We build equipment for greenhouses, and growers want beds sprayed and photographed without a person walking in the spray.
We need an overhead spray boom robot that runs on rails along the bay and carries crop cameras.

1. Volume is 60 machines a year. Works cost should stay under €14,000.
2. Bays are up to 55 m long with a bed 6 m wide and 7 m clear between the house posts. Water is at one end and mains at the other.
3. The rails are 51 mm heating pipe, 2,660 mm apart, with centres 4.0 m above the floor. They hang from M10 rods every 2 m. Trusses leave 550 mm above the rail centres.
4. The machine may put 300 kg on the rails, filled and loaded.
5. It must travel at 25 m/min or more.
6. Nozzle height must adjust by at least 0.85 m, and all nozzles must stay level within 20 mm. Parked, nothing may hang below 1.8 m.
7. It must spray at least 15 l/min at 3 bar over the whole bed, and be able to spray either half alone. Site water comes at up to 12 bar.
8. It must mix in concentrate at 0.5 to 3.5% and carry 15 kg of it.
9. It must photograph both halves of the bed as it runs.
10. Supply is 230 V single phase, 1,200 W at most. The house is wet, with crop chemicals: IP54.
11. It runs unattended. It must stop for obstacles both ways, hold still in a power cut, and have an emergency stop within reach from the floor. Electrics follow EN 60204-1.
12. We are a sheet and tube fabricator. Our weld tables and vans take 3.8 m, and two fitters build each machine, so tooling must be simple and shared.

## Design

**What the bay asks**

The worst case is a 55 m bay with the machine at the far end from the water. It then has the most hose out and the strongest pull from its reel, on wet pipe, with a full concentrate tank. I budget 255 kg on the wheels, or about 625 N each on four wheels.

**Hanging low under the trusses**

The hose reel is 539 mm across. Set above the rails it would fill the 550 mm under the trusses, so the machinery hangs below. A welded frame runs on the rails, and two posts reach down to a pair of cross beams 2.89 m above the floor. These carry both reels, the cabinet and the lift. Above the rails stand only the running frame and three sheaves, and nothing there rises more than about 480 mm over the rail centres.

The beams are 50 x 100 mm aluminium extrusions, 3 m long, with an 8 mm slot above and below. A welded stainless frame would need every bracket's holes placed beforehand. With slots, two fitters can slide each bracket to its place. With an estimated 100 kg spread over both beams, they sag about 1.3 mm.

**Rails and wheels**

Hooks of 8 mm plate hold the pipe on a toe from outside, so the wheels pass. Two wheels in the middle of a 2 m span bend the pipe about 6.5 mm.

Each aluminium wheel has a grooved polyurethane tyre. All four tyres come from one mould. A driven wheel hangs 57 mm outside its bearing, so the 20 mm shaft sees 625 x 57 / 785 = 45 MPa. Four folded hooks pass under the rails to prevent derailing.

**Driving on wet pipe**

A 370 W worm gearmotor at 15:1 gives 30 N m, or 600 N on 100 mm wheels, at 29.3 m/min. The need is about 350 N:
- 75 N for rolling, at 3% of the weight
- 145 N net from hose and cable, which pull opposite ways
- 127 N to accelerate 255 kg at 0.5 m/s²

The motor has room, but grip may not. Only the front axle drives, and with half the weight on it this needs a friction of about 0.28 on wet steel. The 1,000 mm wheelbase keeps the wheels down to an estimated 980 N of drive or brake force, against a 900 N peak.

**A boom that parts and stays level**

A one-piece boom of 6.3 m fits neither van nor weld table. I use a 3.38 m middle tube and two plug-in wings of 60.3 x 1.5 mm stainless tube, each held by a hand screw.

A single central mast would leave 3.15 m of boom on each side, drooping about 17 mm under its own weight with pipe, water and nozzles. Two masts 3,070 mm apart, with a rope beside each, leave 1.7 m outside the ropes, and that droop falls to 1.4 mm. The middle sags an estimated 5 mm with a full tank. Play in the plug joint adds up to 9 mm at the tip. That is the price of wings that slide in by hand.

**Lifting**

The 35 mm masts slide in acetal bushes, and two 4 mm ropes carry the boom. With an estimated 60 kg of boom and 15 kg of load, the drums need 736 N x 20 mm = 15 N m. The 250 W gearmotor at 40:1 gives 40 N m. Both drums turn on one line of shafts, so the ropes wind alike. A spring brake holds the load, because a worm gear can creep under vibration. The stroke between hard stops is 1,017 mm, and about 960 mm between limit switches.

**Water and mains over 55 m**

A festoon with 1.5 m loops would need 19 trolleys on a track of their own, and its loops would hang in the carriage's way. Reels keep the bay clear. The sheaves lay hose and cable into cradles on the right rail's hooks, where they sag about 13 mm between hooks.

The hose drum holds 80 m in five layers of 13 turns. Its motor turns it at 29.6 rpm, which on the innermost layer takes in 29.9 m/min, just faster than the carriage. The cable drum holds 65 m. A slip clutch on each sets the pull: about 123 to 181 N on the hose and 36 to 58 N on the cable. Both reels use the same type of 24 V gearmotor and the same shaft design.

**Mixing and spraying**

Fifteen nozzles at 440 mm cover 6.6 m. At 1.2 l/min each they pass 18 l/min, which costs about 4 bar in 80 m of 13 mm hose. A regulator and a 5 bar relief valve protect everything behind them.

One water-driven doser reaches 2%. Two in series, drawing from the same 8 litre can, give 0.4 to 4% without a pump. Two valves feed a brass block with a solid web, so seven nozzles can run without the other eight. The can's folded cradle sees 147 N x 89 mm / 384 mm³ = 34 MPa.

**Stops, signals and pictures**

Mains stays on the carriage. Only 24 V goes down to the boom, in one conduit with the drop hose. Emergency stops act through a safety relay that opens the drives' contactor. Ultrasonic sensors watch both ways. A draw-wire sensor reads the boom's height, and if it lags the motor a rope is slack and the lift stops. Two cameras stand 2,570 mm apart, one over each half.

**What the shop makes**

Wet structure is mostly 304: laser-cut, folded or sawn, then welded. Rails and cabinet are painted steel to save cost, and scratches there will rust. Reel flanges are spun over one former. Shafts, drums, wheels and bushes are turned. The camera shells are moulded in ASA with 1° of draft, which gives a closed top; their mould serves nothing else, so they must become welded boxes of folded aluminium. Gearmotors, bearings, valves, dosers and electrics are bought, except for one circuit board of our own that switches the section valves.

**Building and servicing**

The hanger frame rolls onto the rails from their end before the stops go on. Then come beams, lift, reels and cabinet. The boom is built on trestles and hung last. With the hooks under the rails unbolted and the frame jacked up, each wheel comes off after one circlip on its shaft, and the reel motor's bracket slides along the beam to tension the chain.

**Check**

- Cost: not costed. Painted steel, shared reel drives and the single tyre mould serve it.
- Bay length: met by hose and cable. After the drop to the reel and three turns left on the drum, about 61 m of cable remains. The joints between rail lengths are still to be designed.
- Width: met, 6.6 m sprayed and 6.31 m overall.
- Truss room: met, about 480 mm.
- Mass: met by estimate. 265 kg includes 4.8 m of both rails; with 15 kg of load it is 280 kg. The hinged bars and second emergency stop called for below come on top, so it must be weighed with them.
- Speed: 29.3 m/min by gearing; grip on wet rail to be tested.
- Height range: met, about 0.96 m.
- Level: to be tested. The middle's sag and the play in the wing joints come to an estimated 14 mm, before any difference between the ropes.
- Parked height: met, about 2.0 m.
- Flow: to be tested. The nozzles pass 18 l/min at 3 bar, but the regulator gives 4 bar at most, so dosers, valves and pipes may take only 1 bar.
- Halves: nearly met. Seven nozzles spray on one side and eight on the other, so the halves part 220 mm off the middle of the bed. Fourteen nozzles must replace them, 460 mm apart and seven each side of a centred feed block: 14 x 460 mm = 6.44 m, and 14 x 1.2 = 16.8 l/min.
- Dosing: 0.4 to 4% by the dosers' ratings; the mix is to be tested.
- Load: met for strength. The can holds 8 litres, so 15 kg of ordinary concentrate takes a refill: missed in volume. It must grow to 15 litres, at 1 kg/l, and its cradle be worked out again.
- Pictures: one camera per half; coverage to be tested.
- Power: about 1,000 W estimated, to be measured.
- IP54: to be tested.
- Obstacles: to be tested. The sensors report to the controller, not the safety relay, so one fault there can drive the boom into someone. Hinged bars that lead everything on the boom, both ways, must trip that relay; their swing has to cover the stopping distance, still to be measured.
- Power cut: spring brakes on travel and lift; to be tested.
- Emergency stop: missed at the top of the stroke, where it is 2.5 m up. It comes within reach as the boom goes down to spray. A second one must hang from the carriage, clear of the boom and 1.8 to 1.9 m above the floor.
- EN 60204-1: to be assessed.
- Longest piece: met by the machine, 3.38 m. Missed by the rails, whose 4.8 m lengths would have to go to the site separately and get their hooks welded on there. They must be cut to 3 m and hooked in our shop, with two hooks and one by turns to meet the rods every 2 m, which adds joints.

**Open points**

The model that follows has none of the changes called for above, and all of them hold up its release.

design.py (build123d, millimetres) builds the pieces and their assembly, and ends with product, the parts list, where each made piece names the folder of its shop programs. Its other words: bodies: what moves as one, the first standing still; joins: how the copies of a body hold; joints: a tree, each at 0 in the pose drawn; holds_by: the pair that keeps a setting, or hand, or load; stops: copies that meet at the end of a range; couples: gears, screws, belts and cables; cables: drawn only; order: each copy with the way it comes from, and how far; show: about six seconds of the product at work; stands: false if it is held, hung or bolted down; mounted: what a wall, door or bench holds; carries: the load of its use; yearly: how many are made in a year; spec: the ratings, loads, sizes and flows of such a product; drives: what moves each axis; tools: tool points with their payload. Part 1 of 5:

FILE: design.py
"""Overhead greenhouse spray boom with crop cameras. X runs along the boom, Y along the bay.

The machine hangs from the roof trusses: z = 0 is its lowest point, about 1.8 m over the ground.
"""

import math

from build123d import *


UP, DOWN, LEFT, RIGHT, FRONT, BACK = (0, 0, 1), (0, 0, -1), (-1, 0, 0), (1, 0, 0), (0, -1, 0), (0, 1, 0)
SIDES = (-1, 1)

# Sheet, tube and threads
COVER_T, LIGHT_T, SHEET_T, HEAVY_T, STIFF_T, PLATE_T, TROLLEY_T = 1.5, 2, 3, 4, 5, 8, 10
BEND_R = {COVER_T: 2, LIGHT_T: 2, SHEET_T: 4, HEAVY_T: 5, STIFF_T: 6}
TUBE_WALL, FRAME_WALL, TUBE_CORNER = 2, 3, 4
CLEAR = {3: 3.4, 4: 4.5, 5: 5.5, 6: 6.6, 8: 9, 10: 11}
BOLT_FIT, EDGE = 8.5, 1  # a close hole for M8; the usual chamfer
PITCH = {3: 0.5, 4: 0.7, 5: 0.8, 6: 1, 8: 1.25, 10: 1.5, 12: 1.75}
G12, G12_PITCH = 20.96, 1.814  # ISO 228 G1/2
G14, G14_PITCH = 13.16, 1.337  # ISO 228 G1/4
CAP_THREAD, CAP_PITCH = 17.46, 1.587  # 11/16-16 nozzle cap
GLAND_D, GLAND_PITCH = 16, 1.5
SWITCH_D, SWITCH_PITCH, SWITCH_L, SWITCH_HOLE = 12, 1, 82, 12.5

# Rails: one length of 51 mm heating pipe; on site they run the whole bay
RAIL_D, RAIL_WALL, RAIL_L, RAIL_X, RAIL_START = 51, 2.3, 4800, 1330, -1200
RAIL_HOOK_YS = (-800, 1200, 3200)
LAY_X, LAY_Z, LAY_LEAN = 1275, 2660, 24  # hose and mains cable leave the carriage here, over the cradles of the right rail's hooks
BUFFER_D, BUFFER_L, BUFFER_UP = 30, 30, 60
END_PLATE_W, END_PLATE_TOP, FLAG_L, STOP_SPIGOT_D, STOP_SPIGOT_WALL, STOP_SPIGOT_L, STOP_BOLT = 110, 85, 280, 45, 3, 70, 40
INLET_BOX_AT, INLET_BOX_H, INLET_BOX_BOLTS, INLET_EARTH = (-35, 215), 130, [(0, -45), (0, 45)], (-15, 40)
INLET_GLANDS = [((x, s * INLET_BOX_H / 2, 45), (0, s, 0)) for x, s in ((-20, 1), (20, -1), (-20, -1))]  # reeling cable, earth wire, the site's cable

# Travel
AXLE_Z, WHEEL_Y = 2275, 500  # so far apart that neither drive nor brake lifts a wheel
WHEEL_D, WHEEL_RIM_D, WHEEL_W, GROOVE_R, WHEEL_GAP = 100, 130, 56, 26.5, 4
RAIL_Z = AXLE_Z - (WHEEL_D + RAIL_D) / 2
TROLLEY_OUT = RAIL_X - WHEEL_W / 2 - WHEEL_GAP
TROLLEY_IN = TROLLEY_OUT - TROLLEY_T
TROLLEY_L, TROLLEY_H, TROLLEY_WINDOWS = 2 * WHEEL_Y + 240, 80, (-300, 60, 330)
BUFFER_X = RAIL_X - TROLLEY_IN - TROLLEY_T / 2
TRAVEL_SWITCH = (WHEEL_Y + 100, 88)
DERAIL_Y, DERAIL_PITCH, DERAIL_DROP, DERAIL_REACH, DERAIL_HOLE_UP, DERAIL_SLOT = WHEEL_Y + 90, 24, 106, 32, 78, 13
SHAFT_D, SHAFT_HOLE = 20, 36
KEY_W, KEY_L, KEY_DEPTH, KEYWAY_TOP = 6, 32, 3.5, 12.8  # DIN 6885 A 6 x 6 x 32
CLIP_T, CLIP_SLOT, CLIP_GROOVE = 1.2, 1.3, 19  # DIN 471 20 x 1.2
RING_T, RING_SLOT, RING_GROOVE = 1.75, 1.85, 49.5  # DIN 472 47 x 1.75
BEARING_D, BEARING_W, BEARING_SPLIT = 47, 14, 28.6  # 6204
SEAT_PRESS, SEAT_SLIP, TYRE_T = 0.015, 0.02, 4  # the turning ring is tight (N7), the standing ring slides on
IDLER_SHOULDER = WHEEL_GAP + WHEEL_W / 2 - BEARING_W
IDLER_THREAD, IDLER_THREAD_L, IDLER_HOLE, IDLER_COLLAR = 12, 28, 12.5, 27
TORQUE_D, TORQUE_WALL, SOCKET_L, PIN_D = 25, 2.3, 50, 6
LONG_SHAFT_L, SHORT_SHAFT_L, SHAFT_END = 587, 465, 4
SHAFT_TIP_X = RAIL_X + WHEEL_W / 2 + SHAFT_END
TRAVEL_TUBE_L = 2 * SHAFT_TIP_X - LONG_SHAFT_L - SHORT_SHAFT_L + 2 * SOCKET_L
TRAVEL_GEAR_X = -955
STEADY_X = 1005  # a second bearing keeps the right wheel's moment out of the pinned tube
GEAR_W, GEAR_R, GEAR_BOLT = 70, 42, 23  # hollow-shaft worm gearboxes
GEAR_HOLES = [(a * GEAR_BOLT, b * GEAR_BOLT) for a in SIDES for b in SIDES]
AC_OFFSET, TRAVEL_STATOR, LIFT_STATOR, DC_OFFSET, DC_END = 85, 235, 165, 40, 220
UCFL204 = dict(bore=20, length=113, width=60, bolts=90, hole=12, flange=12, hub=25.5, height=33.3, ring=28.2, grub=29)
FYTB25 = dict(bore=25, length=124, width=70, bolts=99, hole=11.5, flange=12, hub=30, height=38.8, ring=34, grub=34)

# Carriage
BEAM_L, BEAM_W, BEAM_H, BEAM_WALL, BEAM_FLANGE, BEAM_Y, BEAM_TOP = 3000, 50, 100, 2, 3, 255, 1090
BEAM_LOW, BEAM_IN, BEAM_OUT = BEAM_TOP - BEAM_H, BEAM_Y - BEAM_W / 2, BEAM_Y + BEAM_W / 2
SLOT_W, SLOT_LIP, SLOT_ROOM, SLOT_DEEP = 8.4, 4.5, 15, 14  # slot 8 for M8 nuts
POST, POST_Y, LEFT_POST_X, RIGHT_POST_X, RIGHT_YOKE_X = 50, -130, -1260, 1255, 1300
YOKE_Z, YOKE_BOLT = 1060, 75  # the yokes lie between the beams
YOKE_L, YOKE_TOP, TIE_LOW, TIE_TOP = 2 * (BEAM_IN - SHEET_T), YOKE_Z + POST / 2, AXLE_Z - POST / 2, AXLE_Z + POST / 2
SLIM_POST, SLIM_WALL, RIGHT_POST_L, CRANK_LEAN, STUB_W, STUB_L = 40, 4, 830, 30, 20, 249
CRANK_L = (RIGHT_YOKE_X - RIGHT_POST_X) / math.sin(math.radians(CRANK_LEAN))
POST_SOCKET, POST_SOCKET_Z = (40, 60, 25), 1225

# Lift
MAST_X, MAST_D, MAST_WALL, MAST_L = 1535, 35, 4, 1550
SLEEVE_D, SLEEVE_L, SLEEVE_Z, COLLAR_Z = 50, 470, 636, 640
BUSH_L, BUSH_FLANGE, BUSH_PLAY, BUSH_SCREW, BUSH_HOLE, SCREW_BOSS_L = 40, 4, 0.6, 20, 5.5, 6
END_X = MAST_X - SLEEVE_D / 2 - SHEET_T
END_BOLTS = [(s * BEAM_Y, y) for s in SIDES for y in (-25, -55)]
SWITCH_GAP, SWITCH_EARLY, SWITCH_BRACKET_H, SWITCH_NOSE, LIFT_FLAG_AT = 3, 25, 46, 10, (31, 24)  # the flag's place is from the left mast
BRACE_D, BRACE_BOLT = 10, 35
BRACE_FROM, BRACE_TO = Vector(MAST_X - 42, 26, COLLAR_Z + STIFF_T), Vector(1145, BEAM_Y, BEAM_LOW - STIFF_T)
BRACE_L, BRACE_LEAN = (BRACE_TO - BRACE_FROM).length, (BRACE_TO - BRACE_FROM).get_angle(Vector(UP))
LIFT_Z, LIFT_GEAR_X, LIFT_SHAFT_L = 948, 110, 500
DRUM_X, DRUM_D, DRUM_L, CHEEK_D, CHEEK_T, JOURNAL_L, DRUM_STUB = 1384, 36, 80, 60, 4, 33, 45
GUARD_GAP = 1.5
LIFT_TUBE_L = DRUM_X - LIFT_SHAFT_L / 2 + SOCKET_L - 1
ROPE_D, ROPE_TURNS = 4, 15
ROPE_X, ROPE_Y = DRUM_X + CHEEK_T + ROPE_D * (ROPE_TURNS + 0.5), (DRUM_D + ROPE_D) / 2
PULLEY, PULLEY_D, PULLEY_ROOT, PULLEY_W, PULLEY_BORE, PULLEY_GROOVE = (-873, -293, 978), 95, 88, 11.6, 8.1, 5
PULLEY_STRAP_X, HEIGHT_SENSOR_X, HEIGHT_SENSOR_BOLT = -822, -766, 69
CONDUIT_D, CONDUIT_Y, CONDUIT_TOP_X, CONDUIT_LOW_X, CONDUIT_REST_X = 50, 70, -500, -570, -810  # 1.63 m hang free, the lowest boom takes 1.53
CLAMP_H, CLAMP_BOLT, CLAMP_SEAT = 66, 33, 59  # DIN 3015-1, group 6

# Hose reel
REEL_X, REEL_Z, REEL_FRONT, REEL_W = 274, 1240, -178, 250
FLANGE_LINE = [(14, 0), (75, 0), (97, 30), (172, 30), (180, 35), (258, 35), (268, 45)]
FLANGE_R, FLANGE_DISH = 6, FLANGE_LINE[2][1]
REEL_REAR = REEL_FRONT + REEL_W - 2 * (FLANGE_DISH - LIGHT_T)
CORE_Y = REEL_FRONT - FLANGE_DISH + LIGHT_T
CORE_D, CORE_ARC, CORE_START, CORE_HOLE, CORE_HOLE_AT = 302, 316, -10, 24, 295  # the hose leaves by the gap, and a driver reaches its clamp by the hole
TIE_PCD, TIE_COUNT, TIE_PHASE, ROD_D, ROD_THREAD, ROD_HOLE = 285, 6, 42, 12, 16, 20
HUB_D, HUB_PCD, HUB_COUNT = 90, 70, 4
REEL_AXLE_D, REEL_AXLE_WALL, REEL_AXLE_L, REEL_AXLE_Y, REEL_NECK_L, REEL_SHOULDERS = 27, 6, 485, -224, 18, (38, 410)
OUTLET_D, OUTLET_AT, NIPPLE_L, TAIL_D, TAIL_BORE, HOSE_GRIP = 13, 75, 43, 14, 10, 30
HOSE_D, HOSE_TURNS, HOSE_LAYERS = 19, 13, 5
CORE_HOLE_UP = REEL_AXLE_Y + OUTLET_AT + HOSE_D / 2 + 5 - CORE_Y
ARM_RISE, ARM_L, ARM_LOW, ARM_HIGH, ARM_SPAN = 6, 358, -22, 60, 260
ROLLERS, ROLLER_D, ROLLER_BORE, ROLLER_L = [(340, -42), (362, -93)], 24, 12.4, 258
KEEPER_X, KEEPER_W, KEEPER_DROP = 335, 36, 22
CHAIN_PITCH, CHAIN_ROLLER, CHAIN_LINKS, PINION_TEETH, WHEEL_TEETH, TOOTH_W = 12.7, 8.51, 78, 15, 38, 7.2  # ISO 606 08B-1
CHAIN_CENTRES, CHAIN_SLOPE, CHAIN_Y, REEL_GEAR_Y = 323.7, 50, 82, 195
PINION_X = REEL_X + CHAIN_CENTRES * math.cos(math.radians(CHAIN_SLOPE))
PINION_Z = REEL_Z - CHAIN_CENTRES * math.sin(math.radians(CHAIN_SLOPE))
PINION_R, CHAIN_WHEEL_R = [CHAIN_PITCH / 2 / math.sin(math.pi / n) for n in (PINION_TEETH, WHEEL_TEETH)]
CHAIN_SPREAD = math.degrees(math.asin((CHAIN_WHEEL_R - PINION_R) / CHAIN_CENTRES))
CHAIN_RUN = CHAIN_CENTRES * math.cos(math.radians(CHAIN_SPREAD)) / CHAIN_PITCH
SPACER_L, SPACER_PILOT = CHAIN_Y - TOOTH_W / 2 - REEL_REAR, 40
PINION_SHAFT_L, PINION_GROOVES, PINION_KEYS, CLUTCH_SCREW = 130, (125,), (30, 90), 20
TOOTH_PHASE = 90 + CHAIN_SPREAD - (math.ceil(CHAIN_RUN) - CHAIN_RUN) * 360 / WHEEL_TEETH
SPROCKET_PHASE = 180 - CHAIN_SLOPE - TIE_PHASE - TOOTH_PHASE
SWIVEL_SEAT, SWIVEL_GASKET, SWIVEL_THREAD = REEL_AXLE_Y + REEL_AXLE_L - BEAM_IN, 1.5, 14
SWIVEL_WAY, SWIVEL_TAIL, TORQUE_PIN, TORQUE_PIN_L = Vector(RIGHT).rotate(Axis.Z, -30), (60, 100), Vector(-66, -40), 50

# Cable reel and service cord reel
CABLE_Y, CABLE_Z, CABLE_X, CABLE_W, CABLE_D = 440, 925, 775, 170, 8.5
CABLE_FLANGE_D, CABLE_CORE_D, CABLE_COIL_D, SPOKES = 310, 129, 230, 6
CABLE_HOLE, CABLE_HOLE_AT, HAND_HOLE_R = 32, 148, 44
CABLE_BRACKET_XS, CABLE_BRACKET_BOLTS = (725, 990), (-25, -55)
CABLE_AXLE_X, CABLE_AXLE_L, CABLE_AXLE_BORE, CABLE_PILOT, CABLE_PILOT_L, ROTOR_GRUB = 682, 97, 14, 32, 11, 37
CLUTCH_FLANGE, CLUTCH_GRUB, CLUTCH_PCD, CLUTCH_BOLTS = 6, 34, 68, 3
CORD_REEL, CORD_BOLT, CORD_OUT, CORD_DROP = (1402, 285, 842), 25, (55, -135), 85

# Sheaves on the top tie: one for the hose, two for the mains cable
SHEAVE_D, SHEAVE_ROOT, SHEAVE_W, SHEAVE_GROOVE, SHEAVE_BORE, SHEAVE_PIN_L = 170, 130, 29.6, 21, 12.1, 30
SHEAVE_KEEPER = (SHEAVE_D / 2 + 5) * math.sqrt(0.5)  # a screw across the groove, in the middle of the wrap
HOSE_Y, CABLE_SHEAVE_Y, SHEAVE_POST_X = CORE_Y + REEL_W / 2, -225, 1190
HOSE_BEND, CABLE_BEND = [(SHEAVE_ROOT + d) / 2 for d in (HOSE_D, CABLE_D)]
LAY_SIN, LAY_COS = math.sin(math.radians(LAY_LEAN)), math.cos(math.radians(LAY_LEAN))
SHEAVE_Z, SHEAVE_BACK = LAY_Z - HOSE_BEND * LAY_COS, SHEAVE_PIN_L / 2 + STIFF_T
SHEAVE_POST_L = (SHEAVE_Z - SHEAVE_BACK - TIE_TOP) / LAY_COS + CABLE_BEND

# Cabinet
CABINET, CABINET_W, CABINET_H, CABINET_D = (-574, -70, 1176), 426, 343, 223
DOOR_W, DOOR_H, DOOR_D = 431, 353, 28
GASKET_T, GASKET_FREE, SEAL_LAND, DOOR_BOSS_L = 4, 6, 12, 24
LOCK_X, LOCK_Z, DOOR_SCREW_IN = 160, 22, 18
DOOR_Y = -CABINET_D - LIGHT_T - GASKET_T - COVER_T
DOOR_SCREW_Y = DOOR_Y + DOOR_SCREW_IN
STAND, STAND_X, STAND_L, LEG_L, HEAD_HOLE, CABINET_BOLT_ZS = 30, 180, 556, 380, 14, (50, 295)
SEAL_T, STANDOFF_L, CLINCH_HOLE, DIN_ZS, DIN_L, DIN_SCREW_X = 1, 10, 5.4, (75, 232), 370, 156  # 48 of air over and under the inverters
DIN_UNITS = {  # rail, places along it, width, height, depth
    "Terminal strip": (0, [-12], 108, 90, 72),
    "Circuit breaker": (0, [-85], 36, 84, 72),
    "Drive contactor": (0, [-126], 45, 80, 88),
    "Safety relay": (0, [-161], 23, 90, 105),
    "Controller": (0, [117], 110, 90, 80),
    "Reel driver": (1, [-168, 168], 30, 90, 95),
    "Inverter": (1, [-108, -28], 72, 128, 135),
    "Power supply": (1, [82], 110, 125, 128),
    "Fuse module": (0, [52], 18, 90, 70),
    "End clamp": (1, [-148, -68, 12, 23, 141], 8, 46, 36),
}
GLANDS = [(-135 + 20 * k, -185 + 45 * (k % 2)) for k in range(14)]
SIDE_Y, RESISTOR_Z, RESISTOR_BOLT, MAIN_SWITCH_Z, MAIN_SWITCH_BOLT = -162, 98, 70, 230, 22
FAN_Y, FAN_Z, FAN_BOLT, AIR_HOLE, EXHAUST_AT = -115, 190, 41, 78, (140, -65)
FLOOR_EARTH, DOOR_EARTH, STAND_EARTH_Y, FRAME_EARTH_Y, BRACKET_EARTH = (-110, -70), (-170, 60), -215, 200, (325, 940)
LAMP_X, LAMP_AT, LAMP_BOLT = -205, (38, 42), 20

# Boom
PIPE_Z, PIPE_D, PIPE_WALL, PIPE_END, PORT_D = 200, 20, 1.5, 3130, 7
UNION_X, UNION_STOP, COUPLING_STOP, OLIVE_SOCKET = 1520, 5, 12, 22  # compression fittings: the pipes part where the extensions do
NOZZLE_PITCH, NOZZLES, NOZZLE_SCREW = 440, 15, 19
NOZZLE_XS = [NOZZLE_PITCH * (k - NOZZLES // 2) for k in range(NOZZLES)]
BOOM_Z, BOOM_D, BOOM_WALL, BOOM_L, WING_L = 272, 60.3, 1.5, 3380, 1460
SPIGOT_D, SPIGOT_WALL, SPIGOT_L, SPIGOT_PLUG_D, SPIGOT_PLUG_L = 57, 3, 210, 56.5, 150
KNOB_X, BOSS_D, BOSS_L = 1610, 20, 12
SADDLE_L, SADDLE_W, SADDLE_H = 100, 64, 55
SADDLE_TOP = BOOM_Z + SADDLE_H
SHOE_D, SHOE_WALL, SHOE_L, SHOE_BOLT, SHOE_HOLE = 40, 2.3, 55, 25, 8.2
HANGER_XS, WING_HANGERS = (-1480, -1098, -338, -106, 185, 1098, 1480), (2420, 2950)
ROPE_EYE_UP = 52
CABLE_TIE_XS = (790, 1085)
FEED_X, FEED_L, FEED_W, FEED_BORE, FEED_DEPTH, FEED_INLET, GAUGE_AT = -222, 150, 32, 14, 60, 38, -20
PORT_L, TAP_ROOM = 12, 4  # length of the water threads, and the drilled hole under a tap
FEED_PORTS = [*[(at, way, G12, G12_PITCH, 19, PORT_L + 3) for s in SIDES for at, way in (((s * FEED_INLET, FEED_W / 2, 0), FRONT), ((s * FEED_L / 2, 0, 0), (-s, 0, 0)))],
              ((GAUGE_AT, 0, -FEED_W / 2), UP, G14, G14_PITCH, 11.8, 16), ((0, FEED_W / 2, 0), FRONT, 6, PITCH[6], 5, 12)]
WET_Y, WET_Z, FILTER_X, REGULATOR_X, DOSER_XS = 60, 490, -320, -255, (-150, 0)
DOSER_BOLT, DOSER_BOLT_DOWN, DOSER_FOOT, BELL_THREAD = 32, 58, 9, 92
MANIFOLD_X, MANIFOLD_Z, MANIFOLD_D, MANIFOLD_L, MANIFOLD_NECK, WATER_BORE, VALVE_L = -207, 585, 30, 152, 16, 13, 64
RISER_Y, RISER_SEAT, RISER_DOWN, RISER_R, RISER_OUT = (PIPE_D - BOOM_D) / 2, 10, 190, 60, 45
TANK_X, TANK_W, TANK_D, TANK_H, TANK_NECK = 25, 210, 170, 275, (-72, 0, 246)
CRADLE_X, CRADLE_Z, CRADLE_W, CRADLE_LIP, CRADLE_SIDE, CRADLE_H, STRAP_UP = 55, 260, 144, 82, 50, 270, 201
BOX, BOX_W, BOX_H, BOX_D, LID_D, BOX_WALL = (337, BOOM_D / 2, 482), 210, 300, 95, 30, 3
BOX_BOLTS = [(a * 65, b * 105) for a in SIDES for b in SIDES]
LID_SCREWS = [(a * 94, b * 139) for a in SIDES for b in SIDES]
BOX_GLAND_XS, BOX_GLAND_Z, HORN_AT, VENT_AT = (-60, -30, 0, 30, 60), 76, (-66, 62), (20, 58)
PANEL_W, PANEL_H, PANEL_Y, DISPLAY_W, DISPLAY_H, DISPLAY_SCREW, BUTTON_D, BUTTON_PITCH = 180, 196, -22, 92, 54, 54, 16, 1
PANEL_SCREWS = [(a * 84, b * 92) for a in SIDES for b in SIDES]
BUTTONS = [(x, y) for y in (-62, 62) for x in (-58, 0, 58)]
PANEL_OPENING, PANEL_SEAL, PANEL_SEAL_SEAT = (148, 156, 5), (162, 174, 10), 2
STOP_TERMINAL_AT, STOP_TERMINAL_SCREW = (0, -105, 11), 40
BOARD_W, BOARD_H, BOARD_T, BOARD_AT = 140, 70, 1.6, (0, -30, 11)
BOARD_HOLES = [(x, b * 30) for x in (-65, 0, 65) for b in SIDES]
TERMINAL_XS, TERMINAL_Y, DISPLAY_SOCKET, SOUNDER_SOCKET = (-52, 14, 27, 40, 53), -28, (45, 25), (-45, 25)
SIGNAL_TERMINALS = [(-18, 28), (22, 28)]  # to the controller, and from the left junction box
JUNCTION_X, JUNCTION_Z, JUNCTION_BOLT = 1390, 346, 30
TRAY_X, TRAY_W, TRAY_REACH, PENDANT, SCANNER, SCANNER_BOLTS = -882, 176, 390, (-851, -340), (-892, -340), [(-50, -22), (-50, 22)]
REAR_SCANNER = (-62, 84)  # under the conduit's rest, it watches the other way
CLIP_X, CLIP_W, CLIP_UP, CLIP_DROP, WIRE_EYE_UP = -12, 30, 150, 40, 250  # the hand control's clip and its holder
PENDANT_FACE = Plane((0, -48, 0), x_dir=RIGHT, z_dir=(0, -236, 20))
WIRE_X = PULLEY[0] + PULLEY_ROOT / 2 + 1
ELBOW_TIP = (50, 0, 17)
SPARE_PLUGS = [(-180, 66, 25), (-148, 100, 0)]  # x, z, lean

# Cameras
CAMERA_X, STALK_L, STALK_LEAN = 1285, 435, 40
CAMERA_W, CAMERA_D, CAMERA_H, CAMERA_R, CAMERA_WALL, CAMERA_BOLT, CAMERA_BOLT_UP = 142, 112, 166, 18, 3, 34, 78
DRAFT, AERIAL_HOLE, FLOOR_INSET, FLOOR_SCREW_Y, PILOT_D, PILOT_L = 1, 8.5, CAMERA_WALL + 0.2, 26, 2.3, 12
FLOOR_PILOTS = [((a * (CAMERA_W / 2 - FLOOR_INSET), b * FLOOR_SCREW_Y, PLATE_T / 2), (-a, 0, 0)) for a in SIDES for b in SIDES]
LENS_AT, PROCESSOR_AT, CAMERA_GLAND, MODULE_SCREW = (0, -28), (0, 8), (0, 38), 22
STALK_Y = -STALK_L * math.sin(math.radians(STALK_LEAN))
STALK_Z = SADDLE_TOP + STALK_L * math.cos(math.radians(STALK_LEAN))

TRAVEL_RANGE = [RAIL_START + BUFFER_L + TROLLEY_L / 2, RAIL_START + RAIL_L - BUFFER_L - TROLLEY_L / 2]
LIFT_RANGE = [SLEEVE_Z + SLEEVE_L + BUSH_FLANGE - SADDLE_TOP - MAST_L, SLEEVE_Z - BUSH_FLANGE - SADDLE_TOP - SHOE_L]


# Sketches and features that many pieces share

def outline(points, plane=Plane.XY):
    """A closed sketch; a third number rounds that corner."""
    with BuildSketch(plane) as sketch:
        Polygon(*[p[:2] for p in points], align=None)
        for p in points:
            if len(p) > 2:
                fillet(sketch.vertices().sort_by_distance((p[0], p[1], 0))[0], p[2])
    return sketch.sketch


def mirrored(half):
    """An outline that is the same left and right, from its right half."""
    return [*half, *[(-p[0], *p[1:]) for p in reversed(half)]]


def rounded(w, h, r, x=0, y=0):
    return [(x + a * w / 2, y + b * h / 2, r) for a, b in ((-1, -1), (1, -1), (1, 1), (-1, 1))]


def strip(line, t, r):
    """The section of bent sheet: the metal lies left of the line, and each bend has the inside radius r."""
    ways = [(Vector(b) - Vector(a)).normalized() for a, b in zip(line, line[1:])]
    near, far = [], []
    for p, u, v in zip(line, ways[:1] + ways, ways + ways[-1:]):
        q = Vector(p) + Vector(UP).cross(u + v) * t / (1 + u.dot(v))
        turn = u.cross(v).Z
        near.append((*p, r + t * (turn > 0)) if turn else p)
        far.append((q.X, q.Y, r + t * (turn < 0)) if turn else (q.X, q.Y))
    return near + far[::-1]


def plate(points, t, plane=Plane.XY, mode=Mode.ADD):
    extrude(outline(points, plane), t, dir=plane.z_dir, mode=mode)


def fold(line, t, start, end, plane=Plane.YZ):
    plate(strip(line, t, BEND_R[t]), end - start, plane.offset(start))


def angle_bracket(start, end, reach, web, t=SHEET_T):
    """A foot on z = 0 from x = start to end, reaching to -y, and a web on y = 0 to t whose outline goes on from the foot's end."""
    root = 2 * t + BEND_R[t]
    fold([(-reach, 0), (t, 0), (t, root)], t, start, end)
    plate([(start, root), (end, root), *web], t, Plane.XZ.offset(-t))


def holes(d, points, plane=Plane.XY):
    with Locations(*[plane.location * Pos(*p) for p in points]):
        Hole(d / 2)


def rod(d, start, way, length, mode=Mode.ADD):
    with Locations(Plane(origin=start, z_dir=way)):
        Cylinder(d / 2, length, align=(Align.CENTER, Align.CENTER, Align.MIN), mode=mode)


def bore(d, start, way, depth):
    rod(d, start, way, depth, Mode.SUBTRACT)


def drilled(d, start, way, depth):
    """A blind hole that ends in the drill's point."""
    bore(d, start, way, depth)
    with Locations(Plane(origin=start, z_dir=way).offset(depth)):
        Cone(d / 2, 0, 0.3 * d, align=(Align.CENTER, Align.CENTER, Align.MIN), mode=Mode.SUBTRACT)


def block(xs, ys, zs, mode=Mode.ADD):
    with Locations((sum(xs) / 2, sum(ys) / 2, sum(zs) / 2)):
        Box(xs[1] - xs[0], ys[1] - ys[0], zs[1] - zs[0], mode=mode)


def hexagon(flats, height, plane=Plane.XY, mode=Mode.ADD):
    plate(circle_of(flats / math.cos(math.pi / 6), 6), height, plane, mode)


def circle_of(d, count, phase=0):
    return [(d / 2 * math.cos(a), d / 2 * math.sin(a)) for a in (math.radians(phase + 360 * k / count) for k in range(count))]


def turned(profile, mode=Mode.ADD):
    """Revolves (radius, z) points about z."""
    revolve(outline(profile, Plane.XZ), Axis.Z, mode=mode)


def round_tube(d, wall=0):
    with BuildSketch() as section:
        Circle(d / 2)
        if wall:
            Circle(d / 2 - wall, mode=Mode.SUBTRACT)
    return section.sketch


def box_tube(w, h, wall=TUBE_WALL):
    with BuildSketch() as section:
        RectangleRounded(w, h, 2 * wall)
        RectangleRounded(w - 2 * wall, h - 2 * wall, wall, mode=Mode.SUBTRACT)
    return section.sketch


def mitred(section, length, start, end):
    """A length of stock along z whose ends rise toward +x by those angles."""
    extrude(Pos(0, 0, -100) * section, length + 200)
    split(bisect_by=Plane.XY.rotated((0, -start, 0)), keep=Keep.TOP)
    split(bisect_by=Plane.XY.offset(length).rotated((0, -end, 0)), keep=Keep.BOTTOM)


def shaft(length, grooves=(), keys=(), pins=()):
    """A 20 mm shaft along z with circlip grooves, keyways on +x and pin holes along x."""
    r = SHAFT_D / 2
    turned([(0, 0), (r - 1, 0), (r, 1), (r, length - 1), (r - 1, length), (0, length)])
    for z in grooves:
        turned([(CLIP_GROOVE / 2, z), (r + 1, z), (r + 1, z + CLIP_SLOT), (CLIP_GROOVE / 2, z + CLIP_SLOT)], Mode.SUBTRACT)
    for z in keys:
        extrude(key_outline(Plane.YZ.offset(r - KEY_DEPTH), z), KEY_W, mode=Mode.SUBTRACT)
    for z in pins:
        holes(PIN_D, [(0, z)], Plane.YZ)


def key_outline(plane, along=0):
    with BuildSketch(plane) as sketch:
        with Locations((0, along)):
            SlotOverall(KEY_L, KEY_W, rotation=90)
    return sketch.sketch


def keyed_bore(low, high):
    bore(SHAFT_D + 0.04, (0, 0, low), UP, high - low)
    block((0, KEYWAY_TOP), (-KEY_W / 2, KEY_W / 2), (low, high), Mode.SUBTRACT)


def gearbox_seat(x, y, plane=Plane.XY):
    holes(SHAFT_HOLE, [(x, y)], plane)
    holes(CLEAR[6], [(x + a, y + b) for a, b in GEAR_HOLES], plane)


def oval(unit):
    """The outline of a two-bolt bearing flange."""
    big, small, half = unit["width"] / 2, (unit["length"] - unit["bolts"]) / 2, unit["bolts"] / 2
    lean = math.asin((big - small) / half)
    return [(big / math.sin(lean), 0, small), (0, big / math.cos(lean), big), (-big / math.sin(lean), 0, small), (0, -big / math.cos(lean), big)]


def windings(inner, outer, d, turns):
    """A coil of hose, cable or rope along z, with its top layer in view."""
    with BuildSketch(Plane.XZ) as section:
        with BuildLine():
            top = (outer - d) / 2 + 0.15 * d
            for k in range(turns):
                ThreePointArc((top, k * d), (outer / 2, (k + 0.5) * d), (top, (k + 1) * d))
            Polyline((top, turns * d), (inner / 2, turns * d), (inner / 2, 0), (top, 0))
        make_face()
    revolve(section.sketch, Axis.Z)


# Rails

def make_rail():
    with BuildPart() as rail:
        extrude(round_tube(RAIL_D, RAIL_WALL), RAIL_L)
        holes(BOLT_FIT, [(0, STOP_BOLT), (0, RAIL_L - STOP_BOLT)], Plane.YZ)
    return rail.part


def make_stop_spigot():
    with BuildPart() as spigot:
        extrude(round_tube(STOP_SPIGOT_D, STOP_SPIGOT_WALL), STOP_SPIGOT_L)
        holes(BOLT_FIT, [(0, STOP_BOLT)], Plane.YZ)
    return spigot.part


def make_rail_hook():
    with BuildPart() as hook:  # the rail lies on its toe; it passes outside the wheels to a hanger rod, and cradles hose or cable over the carriage
        lay = LAY_X - RAIL_X
        plate([(-3, -20), (-3, -38, 4), (30, -46, 30), (72, -30, 25), (72, 215, 20), (12, 290, 8), (-16, 290, 8), (-16, 262, 10),
               (lay, 208, 12), (lay - 25, 246, 3), (lay - 35, 240, 3), (lay - 1, 186, 20), (-2, 246, 8), (45, 195, 15), (45, -5, 6), (15, -5)], PLATE_T)
        holes(RAIL_D, [(0, 0)])
        holes(CLEAR[10], [(0, 272)])
    return hook.part


def make_end_plate():
    with BuildPart() as end:
        plate(mirrored([(24, -32, 16), (END_PLATE_W / 2, 45, 20), (END_PLATE_W / 2, END_PLATE_TOP, 6)]), PLATE_T)
        holes(8, [(s * BUFFER_X, BUFFER_UP) for s in SIDES])
        holes(11, [(0, -13)])  # vents and drains the rail
    return end.part


def make_switch_flag():
    with BuildPart() as flag:  # reaches over the wheel and trips the switch 230 before the buffer
        low, high = [WHEEL_D / 2 + TRAVEL_SWITCH[1] + s * 16 for s in SIDES]
        plate([(0, 2), (45, 2, 6), (70, low, 30), (FLAG_L, low, 6), (FLAG_L, high, 6), (0, high, 20)], HEAVY_T, Plane.XY.offset(-HEAVY_T / 2))
    return flag.part


def make_feed_bracket():
    with BuildPart() as bracket:  # holds the fixed end of hose or cable level with the sheaves
        x, z = LAY_X - RAIL_X, LAY_Z - RAIL_Z - END_PLATE_TOP
        plate([(-49, 0), (31, 0), (x + 30, z - 100, 60), (x + 20, z + 20, 16), (x - 20, z + 20, 16)], PLATE_T)
        holes(G12, [(x, z)])
        holes(CLEAR[5], [Vector(INLET_BOX_AT) + bolt for bolt in INLET_BOX_BOLTS])
    return bracket.part


# Hanger frame and travel

def make_trolley_plate():
    with BuildPart() as trolley:
        ear = TRAVEL_SWITCH[1] + 18
        plate(mirrored([(TROLLEY_L / 2, -TROLLEY_H / 2, 6), (TROLLEY_L / 2, ear, 10), (TROLLEY_L / 2 - 38, ear, 10), (WHEEL_Y + 55, TROLLEY_H / 2, 20)]), TROLLEY_T)
        for y in TROLLEY_WINDOWS:
            plate(rounded(220, 44, 20, x=y), TROLLEY_T, mode=Mode.SUBTRACT)
        holes(SHAFT_HOLE, [(-WHEEL_Y, 0)])
        holes(10, [(-WHEEL_Y + s * UCFL204["bolts"] / 2, 0) for s in SIDES])
        holes(IDLER_HOLE, [(WHEEL_Y, 0), (POST_Y, -15)])  # the second vents the top tie
        holes(8, [(a * DERAIL_Y + b * DERAIL_PITCH / 2, DERAIL_HOLE_UP - DERAIL_DROP) for a in SIDES for b in SIDES])
        holes(SWITCH_HOLE, [(s * TRAVEL_SWITCH[0], TRAVEL_SWITCH[1]) for s in SIDES])
    return trolley.part


def make_top_tie():
    with BuildPart() as tie:
        extrude(box_tube(POST, POST, FRAME_WALL), 2 * TROLLEY_IN)
    return tie.part


def make_left_post():
    with BuildPart() as post:
        extrude(box_tube(POST, POST, FRAME_WALL), TIE_LOW - YOKE_TOP)
    return post.part


def make_post_socket():
    with BuildPart() as socket:  # the open stub at the left post's foot
        extrude(box_tube(POST_SOCKET[0], POST_SOCKET[1]), POST_SOCKET[2])
    return socket.part


def make_right_post():
    with BuildPart() as post:
        mitred(box_tube(SLIM_POST, SLIM_POST, SLIM_WALL), RIGHT_POST_L, -CRANK_LEAN / 2, 0)
    return post.part


def make_post_knee():
    with BuildPart() as knee:
        mitred(box_tube(SLIM_POST, SLIM_POST, SLIM_WALL), CRANK_L, CRANK_LEAN, CRANK_LEAN / 2)
    return knee.part


def make_knee_plate():
    with BuildPart() as cap:
        plate(rounded(56, 50, 4), PLATE_T)
        holes(5, [(-15, 0)])  # vent
    return cap.part


def make_post_stub():
    with BuildPart() as stub:
        block((-STUB_W / 2, STUB_W / 2), (-SLIM_POST / 2, SLIM_POST / 2), (0, STUB_L))
    return stub.part


def make_yoke():
    with BuildPart() as yoke:
        extrude(box_tube(POST, POST, FRAME_WALL), YOKE_L)
    return yoke.part


def make_yoke_foot():
    with BuildPart() as foot:
        angle_bracket(-100, 100, 47, mirrored([(100, 22), (55, 64, 8)]))
        holes(CLEAR[8], [(s * YOKE_BOLT, -BEAM_W / 2) for s in SIDES])
        holes(6, [(0, 22)], Plane.XZ)  # vents the yoke
    return foot.part


def make_motor_plate():
    with BuildPart() as mount:  # for the gearmotor on the left, and a bearing on the right
        reach, nose = WHEEL_Y + POST_Y - POST / 2, UCFL204["bolts"] / 2 + 17
        plate(rounded(nose + reach + POST, 2 * GEAR_R, 12, x=(reach + POST - nose) / 2), HEAVY_T)
        holes(CLEAR[10], circle_of(UCFL204["bolts"], 2))
        plate(rounded(2 * POST, POST + 0.2, TUBE_CORNER, x=reach + POST), HEAVY_T, mode=Mode.SUBTRACT)  # forks over the top tie
        plate(rounded(reach - 110, 44, 20, x=reach / 2 + 15), HEAVY_T, mode=Mode.SUBTRACT)
        gearbox_seat(0, 0)
    return mount.part


def sheave_seat(rest):
    """A plate for the sheave's pin, with an ear for the keeper and this outline round the rest."""
    plate([(SHEAVE_KEEPER + 14, SHEAVE_KEEPER, 8), (SHEAVE_KEEPER, SHEAVE_KEEPER + 14, 8), *rest], STIFF_T)
    holes(10.2, [(0, 0)])
    holes(6, [(SHEAVE_KEEPER, SHEAVE_KEEPER)])


def make_sheave_plate():
    with BuildPart() as mount:  # leans with the line that rises from the middle of the drum
        across, down = HOSE_Y + HOSE_BEND - POST_Y, (SHEAVE_Z - SHEAVE_BACK * LAY_SIN - TIE_TOP) / LAY_COS
        sheave_seat([(-26, 6, 18), (across - 20, -down), (across + 20, -down), (20, -5, 30)])
    return mount.part


def make_sheave_pad():
    with BuildPart() as pad:
        sheave_seat([(-38, 64, 8), (-38, 20, 8), (-14, -18, 12), (14, -18, 12)])
    return pad.part


def make_sheave_post():
    with BuildPart() as post:
        mitred(box_tube(STAND, STAND), SHEAVE_POST_L, LAY_LEAN, LAY_LEAN)
        holes(CLEAR[6], [(0, 25)], Plane.XZ)  # drain
    return post.part


def make_sheave():
    with BuildPart() as sheave:  # the groove is deeper than the hose
        r, half, groove = SHEAVE_D / 2, SHEAVE_W / 2, SHEAVE_GROOVE / 2
        turned([(SHEAVE_BORE / 2, -half), (r - EDGE, -half), (r, EDGE - half), (r, half - EDGE), (r - EDGE, half), (SHEAVE_BORE / 2, half)])
        with BuildSketch(Plane.XZ):
            with Locations((r, 0)):
                SlotOverall(SHEAVE_D - SHEAVE_ROOT, 2 * groove)
        revolve(axis=Axis.Z, mode=Mode.SUBTRACT)
    return sheave.part


def make_anti_derail_hook():
    with BuildPart() as hook:  # its slots set the gap under the rail, and its tip passes the rail hooks' toes
        angle_bracket(-26, 26, DERAIL_REACH, mirrored([(26, DERAIL_HOLE_UP + 16, 5)]), STIFF_T)
        with BuildSketch(Plane.XZ):
            with Locations(*[(s * DERAIL_PITCH / 2, DERAIL_HOLE_UP) for s in SIDES]):
                SlotOverall(DERAIL_SLOT, CLEAR[8], rotation=90)
        extrude(amount=-STIFF_T, mode=Mode.SUBTRACT)
    return hook.part


def wheel_blank(under=0):
    with BuildPart() as blank:
        r = WHEEL_RIM_D / 2 - under
        turned([(0, 0), (r - EDGE, 0), (r, EDGE), (r, WHEEL_W - EDGE), (r - EDGE, WHEEL_W), (0, WHEEL_W)])
        with Locations((0, 0, WHEEL_W / 2)):
            Torus(WHEEL_D / 2 + GROOVE_R, GROOVE_R + under, mode=Mode.SUBTRACT)
    return blank.part


def make_drive_wheel():
    with BuildPart() as wheel:
        add(wheel_blank(TYRE_T))
        keyed_bore(0, WHEEL_W)
    return wheel.part


def make_drive_tyre():
    with BuildPart() as tyre:  # grips a wet rail
        add(wheel_blank())
        add(wheel_blank(TYRE_T), mode=Mode.SUBTRACT)
    return tyre.part


def make_idler_wheel():
    with BuildPart() as wheel:
        add(wheel_blank(TYRE_T))
        r, low, high = (BEARING_D - SEAT_PRESS) / 2, WHEEL_W / 2 - BEARING_W, WHEEL_W / 2 + BEARING_W
        turned([(0, 0), (r - 3, 0), (r - 3, low), (r, low), (r, high), (RING_GROOVE / 2, high), (RING_GROOVE / 2, high + RING_SLOT), (r, high + RING_SLOT),
                (r, WHEEL_W - 1), (r + 1, WHEEL_W), (0, WHEEL_W)], Mode.SUBTRACT)
    return wheel.part


def make_idler_axle():
    with BuildPart() as axle:
        r, t, seat = (SHAFT_D - SEAT_SLIP) / 2, IDLER_THREAD / 2, IDLER_SHOULDER + 2 * BEARING_W
        turned([(0, -IDLER_THREAD_L), (t - 1.2, -IDLER_THREAD_L), (t, 1.2 - IDLER_THREAD_L), (t, -3.5), (t - 1.2, -3.5), (t - 1.2, 0), (IDLER_COLLAR / 2, 0),
                (IDLER_COLLAR / 2, IDLER_SHOULDER), (r - 0.3, IDLER_SHOULDER), (r - 0.3, IDLER_SHOULDER + 2), (r, IDLER_SHOULDER + 2), (r, seat), (CLIP_GROOVE / 2, seat),
                (CLIP_GROOVE / 2, seat + CLIP_SLOT), (r, seat + CLIP_SLOT), (r, seat + 4), (r - 1, seat + 5), (0, seat + 5)])
    return axle.part


WHEEL_GROOVES, WHEEL_KEY = (SHAFT_END - CLIP_SLOT, SHAFT_END + WHEEL_W), SHAFT_END + WHEEL_W / 2
TRAVEL_KEY = SHAFT_TIP_X + TRAVEL_GEAR_X + GEAR_W / 2
LIFT_KEY = LIFT_SHAFT_L / 2 + LIFT_GEAR_X + GEAR_W / 2


def make_long_drive_shaft():
    with BuildPart() as long_shaft:
        shaft(LONG_SHAFT_L, WHEEL_GROOVES, (WHEEL_KEY, TRAVEL_KEY), (LONG_SHAFT_L - SOCKET_L / 2,))
    return long_shaft.part


def make_short_drive_shaft():
    with BuildPart() as short_shaft:
        shaft(SHORT_SHAFT_L, WHEEL_GROOVES, (WHEEL_KEY,), (SHORT_SHAFT_L - SOCKET_L / 2,))
    return short_shaft.part


def make_travel_tube():
    with BuildPart() as tube:
        extrude(round_tube(TORQUE_D, TORQUE_WALL), TRAVEL_TUBE_L)
        holes(PIN_D, [(0, SOCKET_L / 2), (0, TRAVEL_TUBE_L - SOCKET_L / 2)], Plane.YZ)
    return tube.part


# Cross beams and lift

def make_cross_beam():
    with BuildPart() as beam:
        with BuildSketch():
            RectangleRounded(BEAM_W, BEAM_H, 4)
            RectangleRounded(BEAM_W - 2 * BEAM_WALL, BEAM_H - 2 * BEAM_FLANGE, 2, mode=Mode.SUBTRACT)
            with PolarLocations(BEAM_H / 2, 2, 90):  # a slot above and below
                Rectangle(SLOT_DEEP + BEAM_WALL, SLOT_ROOM + 2 * BEAM_WALL, align=(Align.MAX, Align.CENTER))
                Rectangle(SLOT_DEEP, SLOT_W, align=(Align.MAX, Align.CENTER), mode=Mode.SUBTRACT)
            with GridLocations(0, BEAM_H - SLOT_LIP - SLOT_DEEP, 1, 2):
                RectangleRounded(SLOT_ROOM, SLOT_DEEP - SLOT_LIP, 0.5, mode=Mode.SUBTRACT)
            with GridLocations(BEAM_W + 7, BEAM_H - 20, 2, 2):  # fine grooves along both faces
                Circle(4, mode=Mode.SUBTRACT)
        extrude(amount=BEAM_L)
    return beam.part


def make_end_frame():
    with BuildPart() as frame:
        deep, axis = BEAM_H + SHEET_T, BEAM_TOP + SHEET_T - LIFT_Z
        angle_bracket(-BEAM_OUT, BEAM_OUT, 72, mirrored([(BEAM_OUT, deep, 4), (130, deep, 20), (68, axis + 38, 15)]))
        holes(CLEAR[8], END_BOLTS)
        for s in SIDES:
            plate(rounded(140, 50, 20, s * 140, 54), SHEET_T, Plane.XZ.offset(-SHEET_T), Mode.SUBTRACT)
            plate(rounded(150, 34, 15, s * 135, -38), SHEET_T, mode=Mode.SUBTRACT)
        holes(CLEAR[10], [(s * UCFL204["bolts"] / 2, axis) for s in SIDES], Plane.XZ)
    return frame.part


def make_mast_sleeve():
    with BuildPart() as sleeve:
        extrude(round_tube(SLEEVE_D, TUBE_WALL), SLEEVE_L)
        for z in (BUSH_SCREW, SLEEVE_L - BUSH_SCREW):
            bore(BUSH_HOLE, (0, 0, z), BACK, SLEEVE_D)
    return sleeve.part


def make_screw_boss():
    with BuildPart() as boss:
        extrude(round_tube(ROD_D), SCREW_BOSS_L)
        holes(5, [(0, 0)])
    return boss.part


def make_sleeve_collar():
    with BuildPart() as collar:
        plate([(-58, -44, 10), (33, -30, 28), (33, 30, 28), (-58, 44, 10)], STIFF_T)
        holes(SLEEVE_D + 0.4, [(0, 0)])
    return collar.part


def make_brace():
    with BuildPart() as brace:
        mitred(round_tube(BRACE_D), BRACE_L, BRACE_LEAN, BRACE_LEAN)
    return brace.part


def make_brace_foot():
    with BuildPart() as foot:
        plate(rounded(72, 40, 5, x=-16), STIFF_T)
        holes(CLEAR[8], [(-BRACE_BOLT, 0)])
    return foot.part


def make_slide_bush():
    with BuildPart() as bush:
        inner, outer = (MAST_D + BUSH_PLAY) / 2, SLEEVE_D / 2 - TUBE_WALL - 0.15
        turned([(inner, -BUSH_FLANGE), (SLEEVE_D / 2, -BUSH_FLANGE), (SLEEVE_D / 2, 0), (outer, 0), (outer, BUSH_L - 1), (outer - 1, BUSH_L), (inner + 1, BUSH_L), (inner, BUSH_L - 1)])
        bore(BUSH_HOLE, (0, 0, BUSH_SCREW), BACK, SLEEVE_D)
    return bush.part


def make_lift_bracket():
    with BuildPart() as bracket:
        axis = BEAM_LOW - LIFT_Z
        angle_bracket(-BEAM_OUT, BEAM_OUT, 42, mirrored([(BEAM_OUT, 30, 4), (90, 45, 20), (42, axis + 38, 12)]))
        holes(CLEAR[8], [(s * BEAM_Y, -BEAM_W / 2) for s in SIDES])
        gearbox_seat(0, axis, Plane.XZ)
    return bracket.part


def make_lift_shaft():
    with BuildPart() as lift_shaft:
        shaft(LIFT_SHAFT_L, keys=(LIFT_KEY,), pins=(SOCKET_L / 2, LIFT_SHAFT_L - SOCKET_L / 2))
    return lift_shaft.part


def make_lift_tube():
    with BuildPart() as tube:
        extrude(round_tube(TORQUE_D, TORQUE_WALL), LIFT_TUBE_L)
        holes(PIN_D, [(0, SOCKET_L / 2), (0, LIFT_TUBE_L - SOCKET_L / 2)], Plane.YZ)
    return tube.part


def make_lift_drum():
    with BuildPart() as drum:
        r, cheek, far = SHAFT_D / 2, CHEEK_D / 2, DRUM_L + 2 * CHEEK_T
        turned([(0, -DRUM_STUB), (r - EDGE, -DRUM_STUB), (r, EDGE - DRUM_STUB), (r, 0), (cheek, 0), (cheek, CHEEK_T), (DRUM_D / 2, CHEEK_T), (DRUM_D / 2, far - CHEEK_T), (cheek, far - CHEEK_T),
                (cheek, far), (r, far), (r, far + JOURNAL_L - 1), (r - 1, far + JOURNAL_L), (0, far + JOURNAL_L)])
        holes(PIN_D, [(0, -SOCKET_L / 2 - 1)], Plane.YZ)
        bore(ROPE_D + 1, (ROPE_Y + 1, 0, 0), UP, CHEEK_T)  # the rope's end is knotted outside the cheek; eight turns never leave the drum
    return drum.part


def make_rope_guard():
    with BuildPart() as guard:  # over and under each drum, so that no slack turn passes a cheek
        plate(mirrored([(12, 0), (12, END_X - DRUM_X + 3, 5)]), STIFF_T)
        holes(10, [(0, UCFL204["grub"])])  # for the grub screw's key
    return guard.part


def make_switch_bracket():
    with BuildPart() as bracket:
        plate(mirrored([(12, 0), (12, SWITCH_BRACKET_H + 12, 8)]), SHEET_T)
        holes(SWITCH_HOLE, [(0, SWITCH_BRACKET_H)])
    return bracket.part


def make_lift_flag():
    with BuildPart() as flag:  # slides past the upper limit switch
        plate(mirrored([(10, 0), (10, COLLAR_Z - SWITCH_BRACKET_H + SWITCH_EARLY - SADDLE_TOP - LIFT_RANGE[1], 2)]), SHEET_T)
    return flag.part


def make_pulley_bracket():
    with BuildPart() as bracket:
        x, z = PULLEY[0] - PULLEY_STRAP_X, BEAM_TOP + SHEET_T - PULLEY[2]
        angle_bracket(-15, 15, 48, [(15, 70, 15), (x + 10, z + 16, 8), (x - 16, z + 16, 8), (x - 16, z - 8, 8), (-15, 55, 15)])
        holes(CLEAR[8], [(0, -BEAM_W / 2 - BEND_R[SHEET_T])])
        holes(6.2, [(x, z)], Plane.XZ)
    return bracket.part


def make_wire_pulley():
    with BuildPart() as pulley:
        r, root, half, gap = PULLEY_D / 2, PULLEY_ROOT / 2, PULLEY_W / 2, PULLEY_GROOVE / 2
        turned([(PULLEY_BORE / 2, -half), (r, -half), (r, -gap), (root, -gap), (root, gap), (r, gap), (r, half), (PULLEY_BORE / 2, half)])
    return pulley.part


def make_conduit_bar():
    with BuildPart() as bar:
        plate(rounded(60, 2 * BEAM_OUT - 4, 5), SHEET_T)
        holes(CLEAR[8], [(0, s * BEAM_Y) for s in SIDES])
        holes(CLEAR[6], [(0, CONDUIT_Y + s * CLAMP_BOLT) for s in SIDES])
    return bar.part


# Hose reel

def make_reel_flange():
    with BuildPart() as flange:
        turned(strip(FLANGE_LINE[::-1], LIGHT_T, FLANGE_R))
        holes(CLEAR[6], circle_of(TIE_PCD, TIE_COUNT) + circle_of(HUB_PCD, HUB_COUNT))
    return flange.part


def make_reel_core():
    with BuildPart() as core:
        r = CORE_D / 2
        revolve(outline([(r - LIGHT_T, 0), (r, 0), (r, REEL_W), (r - LIGHT_T, REEL_W)], Plane.XZ), Axis.Z, CORE_ARC)
        bore(CORE_HOLE, (0, 0, CORE_HOLE_UP), Vector(RIGHT).rotate(Axis.Z, CORE_HOLE_AT), CORE_D)
    return core.part


def tapped_rod(length):
    extrude(round_tube(ROD_D), length)
    for z, way in ((0, UP), (length, DOWN)):
        bore(6, (0, 0, z), way, ROD_THREAD)
        drilled(5, (0, 0, z), way, ROD_HOLE)


def make_tie_rod():
    with BuildPart() as tie:
        tapped_rod(REEL_W)
    return tie.part


def make_reel_hub():
    with BuildPart() as hub:
        extrude(round_tube(HUB_D), PLATE_T)
        holes(REEL_AXLE_D + 0.2, [(0, 0)])
        holes(6, circle_of(HUB_PCD, HUB_COUNT))
    return hub.part


def make_reel_axle():
    with BuildPart() as axle:
        r, inner, neck, t = REEL_AXLE_D / 2, REEL_AXLE_D / 2 - REEL_AXLE_WALL, REEL_AXLE_L - REEL_NECK_L, G12 / 2
        seat, (front, rear) = (FYTB25["bore"] - SEAT_SLIP) / 2, REEL_SHOULDERS
        turned([(inner, 0), (seat - 1, 0), (seat, 1), (seat, front), (r, front + 1), (r, rear - 1), (seat, rear), (seat, neck - 1), (seat - 1, neck),
                (t - 1.3, neck), (t - 1.3, neck + 4), (t, neck + 4), (t, REEL_AXLE_L - 1.3), (t - 1.3, REEL_AXLE_L), (inner, REEL_AXLE_L)])
        bore(OUTLET_D + 0.1, (0, 0, OUTLET_AT), RIGHT, REEL_AXLE_D)
    return axle.part


def make_axle_plug():
    with BuildPart() as plug:
        extrude(round_tube(REEL_AXLE_D - 2 * REEL_AXLE_WALL - 0.2), SHEET_T)
    return plug.part


def make_hose_nipple():
    with BuildPart() as nipple:  # for hose of 13 bore
        r, inner, collar = TAIL_D / 2, TAIL_BORE / 2, PIPE_D / 2
        ribs = [p for z in (16, 24, 32) for p in ((r, z), (r - 0.6, z), (r - 0.6, z + 5), (r, z + 5))]
        turned([(inner, -REEL_AXLE_WALL), (OUTLET_D / 2, -REEL_AXLE_WALL), (OUTLET_D / 2, 0), (collar, 0), (collar, 4), (r, 4), *ribs, (r, NIPPLE_L - 3), (r - 1, NIPPLE_L), (inner, NIPPLE_L)])
    return nipple.part

def make_sprocket_spacer():
    with BuildPart() as spacer:
        inner, pilot = REEL_AXLE_D / 2 + 0.1, SPACER_PILOT / 2 - 0.05
        turned([(inner, 0), (HUB_D / 2 - 2, 0), (HUB_D / 2 - 2, SPACER_L), (pilot, SPACER_L), (pilot, SPACER_L + 5), (pilot - 1, SPACER_L + 6), (inner, SPACER_L + 6)])
        holes(CLEAR[6], circle_of(HUB_PCD, HUB_COUNT))
    return spacer.part


def make_reel_pedestal():
    with BuildPart() as pedestal:
        axis = REEL_Z - BEAM_TOP
        angle_bracket(-112, 112, 47, mirrored([(112, 22), (62, axis + 36, 15)]), HEAVY_T)
        plate(mirrored([(76, 26, 6), (48, axis - 40, 6)]), HEAVY_T, Plane.XZ.offset(-HEAVY_T), Mode.SUBTRACT)
        holes(CLEAR[8], [(s * YOKE_BOLT, -BEAM_W / 2) for s in SIDES])
        holes(FYTB25["bore"] + 15, [(0, axis)], Plane.XZ)
        holes(6.2, [TORQUE_PIN + (0, axis)], Plane.XZ)
        holes(CLEAR[10], [(x, axis + z) for x, z in circle_of(FYTB25["bolts"], 2, ARM_RISE)], Plane.XZ)
    return pedestal.part


def make_guide_arm():
    with BuildPart() as arm:
        root, (u, v) = ARM_L - 56, ROLLERS[1]
        fold([(root, -STIFF_T), (ARM_L, -STIFF_T), (ARM_L, ARM_SPAN + STIFF_T), (root, ARM_SPAN + STIFF_T)], STIFF_T, ARM_LOW, ARM_HIGH, Plane.XY)
        plate([(root, ARM_LOW), (root, ARM_HIGH), (-60, ARM_HIGH, 20), (-78, ARM_LOW, 8)], STIFF_T, Plane.XZ)
        for y in (0, ARM_SPAN + STIFF_T):  # the rollers' ears
            plate([(root, ARM_LOW), (u - 14, v - 14, 10), (u + 14, v - 14, 10), (u + 14, v + 12, 10), (ARM_L - 4, ARM_LOW - 10, 6), (ARM_L - 14, ARM_LOW - 6), (ARM_L - 14, ARM_LOW)], STIFF_T, Plane.XZ.offset(-y))
        holes(CLEAR[10], circle_of(FYTB25["bolts"], 2), Plane.XZ)
        holes(CLEAR[6], ROLLERS, Plane.XZ)
    return arm.part


def make_roller_rod():
    with BuildPart() as roller_rod:
        tapped_rod(ARM_SPAN)
    return roller_rod.part


def make_guide_roller():
    with BuildPart() as roller:
        extrude(round_tube(ROLLER_D, (ROLLER_D - ROLLER_BORE) / 2), ROLLER_L)
    return roller.part


def make_hose_keeper():
    with BuildPart() as keeper:  # keeps slack turns off the lift shaft
        fold(mirrored([(BEAM_OUT - 3, 0), (BEAM_IN - 3, 0), (BEAM_IN - 3, -KEEPER_DROP)]), SHEET_T, -KEEPER_W / 2, KEEPER_W / 2)
        holes(CLEAR[8], [(0, s * BEAM_Y) for s in SIDES])
    return keeper.part


def make_reel_motor_bracket():
    with BuildPart() as bracket:
        axis, slot = BEAM_TOP + STIFF_T - PINION_Z, BEAM_Y - REEL_GEAR_Y - STIFF_T
        angle_bracket(-65, 65, slot + 22, mirrored([(65, 30), (38, axis + 38, 10)]), STIFF_T)
        holes(CLEAR[8], [(s * BRACE_BOLT, -slot) for s in SIDES])
        gearbox_seat(0, axis, Plane.XZ)
    return bracket.part


def make_pinion_shaft():
    with BuildPart() as pinion_shaft:
        shaft(PINION_SHAFT_L, PINION_GROOVES, PINION_KEYS)
    return pinion_shaft.part


def make_chain_guard():
    with BuildPart() as guard:
        half, start, end, deep = PINION_R + 20, -48, CHAIN_CENTRES - 15, 56
        for side in SIDES:
            along = Plane.YZ.rotated((0, 0, side * CHAIN_SPREAD))
            fold([(side * (half - 10), 0), (side * half, 0), (side * half, deep)][::side], COVER_T, start, end, along)
        edge = [Vector(x, half - 10).rotate(Axis.Z, CHAIN_SPREAD) for x in (start, end)]
        plate([(p.X, p.Y) for p in edge] + [(p.X, -p.Y) for p in edge[::-1]], COVER_T)
        gearbox_seat(0, 0, Plane.XY.rotated((0, 0, CHAIN_SLOPE)))
    return guard.part


# Cable reel

CLUTCH_HOLES = circle_of(CLUTCH_PCD, CLUTCH_BOLTS, 180 / CLUTCH_BOLTS)


def make_cable_flange():
    with BuildPart() as flange:
        with BuildSketch():
            Circle(CABLE_FLANGE_D / 2)
            Circle(CABLE_FLANGE_D / 2 - 9, mode=Mode.SUBTRACT)
            Circle(CABLE_CORE_D / 2 + 8)
            with PolarLocations(CABLE_FLANGE_D / 4, SPOKES):
                Rectangle(CABLE_FLANGE_D / 2 - 8, 14)
            Circle(CABLE_PILOT / 2 + 0.1, mode=Mode.SUBTRACT)
            with PolarLocations(HAND_HOLE_R, CLUTCH_BOLTS):  # hand holes for the cable's end
                Circle(15, mode=Mode.SUBTRACT)
        extrude(amount=SHEET_T)
        holes(4, CLUTCH_HOLES)
    return flange.part


def make_cable_core():
    with BuildPart() as core:
        extrude(round_tube(CABLE_CORE_D, TUBE_WALL), CABLE_W)
        bore(CABLE_HOLE, (0, 0, CABLE_HOLE_AT), RIGHT, CABLE_CORE_D)
    return core.part


def make_cable_axle():
    with BuildPart() as axle:  # a hollow stub: the cable runs straight through it, and out of its flared mouth into the drum
        r, inner, pilot, collar = SHAFT_D / 2, CABLE_AXLE_BORE / 2, CABLE_PILOT / 2, CABLE_AXLE_L - CABLE_PILOT_L
        turned([(inner + 1, 0), (r - 1, 0), (r, 1), (r, collar), (pilot, collar), (pilot, CABLE_AXLE_L - 1), (pilot - 1, CABLE_AXLE_L),
                (inner + 3, CABLE_AXLE_L), (inner, CABLE_AXLE_L - 9), (inner, 3)])
    return axle.part


def make_cable_reel_bracket():
    with BuildPart() as bracket:
        x, z = BEAM_Y - CABLE_Y, BEAM_LOW - CABLE_Z
        angle_bracket(-24, 24, 72, [(24, 55, 15), (x + 30, z + 40, 20), (x - 62, z + 40, 20), (x - 62, z - 40, 20), (-24, 28, 5)], STIFF_T)
        holes(CLEAR[8], [(0, y) for y in CABLE_BRACKET_BOLTS])
        gearbox_seat(x, z, Plane.XZ)
        holes(CLEAR[10], [(x + s * UCFL204["bolts"] / 2, z) for s in SIDES], Plane.XZ)
    return bracket.part


def make_cord_reel_bracket():
    with BuildPart() as bracket:
        axis, slot = BEAM_LOW - CORD_REEL[2], CORD_REEL[1] - BEAM_Y
        angle_bracket(-40, 40, slot + 22, mirrored([(40, axis + 16, 8)]), STIFF_T)
        holes(CLEAR[8], [(s * CORD_BOLT, -slot) for s in SIDES])
        holes(CLEAR[6], [(s * CORD_BOLT, axis) for s in SIDES], Plane.XZ)
    return bracket.part


# Cabinet

def make_stand_tube():
    with BuildPart() as tube:
        extrude(box_tube(STAND, STAND), STAND_L)
        for s in SIDES:  # the screws' heads pass the upper wall
            bore(CLEAR[8], (0, 0, STAND_L / 2 + s * BEAM_Y), BACK, STAND)
            bore(HEAD_HOLE, (0, 0, STAND_L / 2 + s * BEAM_Y), FRONT, STAND)
    return tube.part
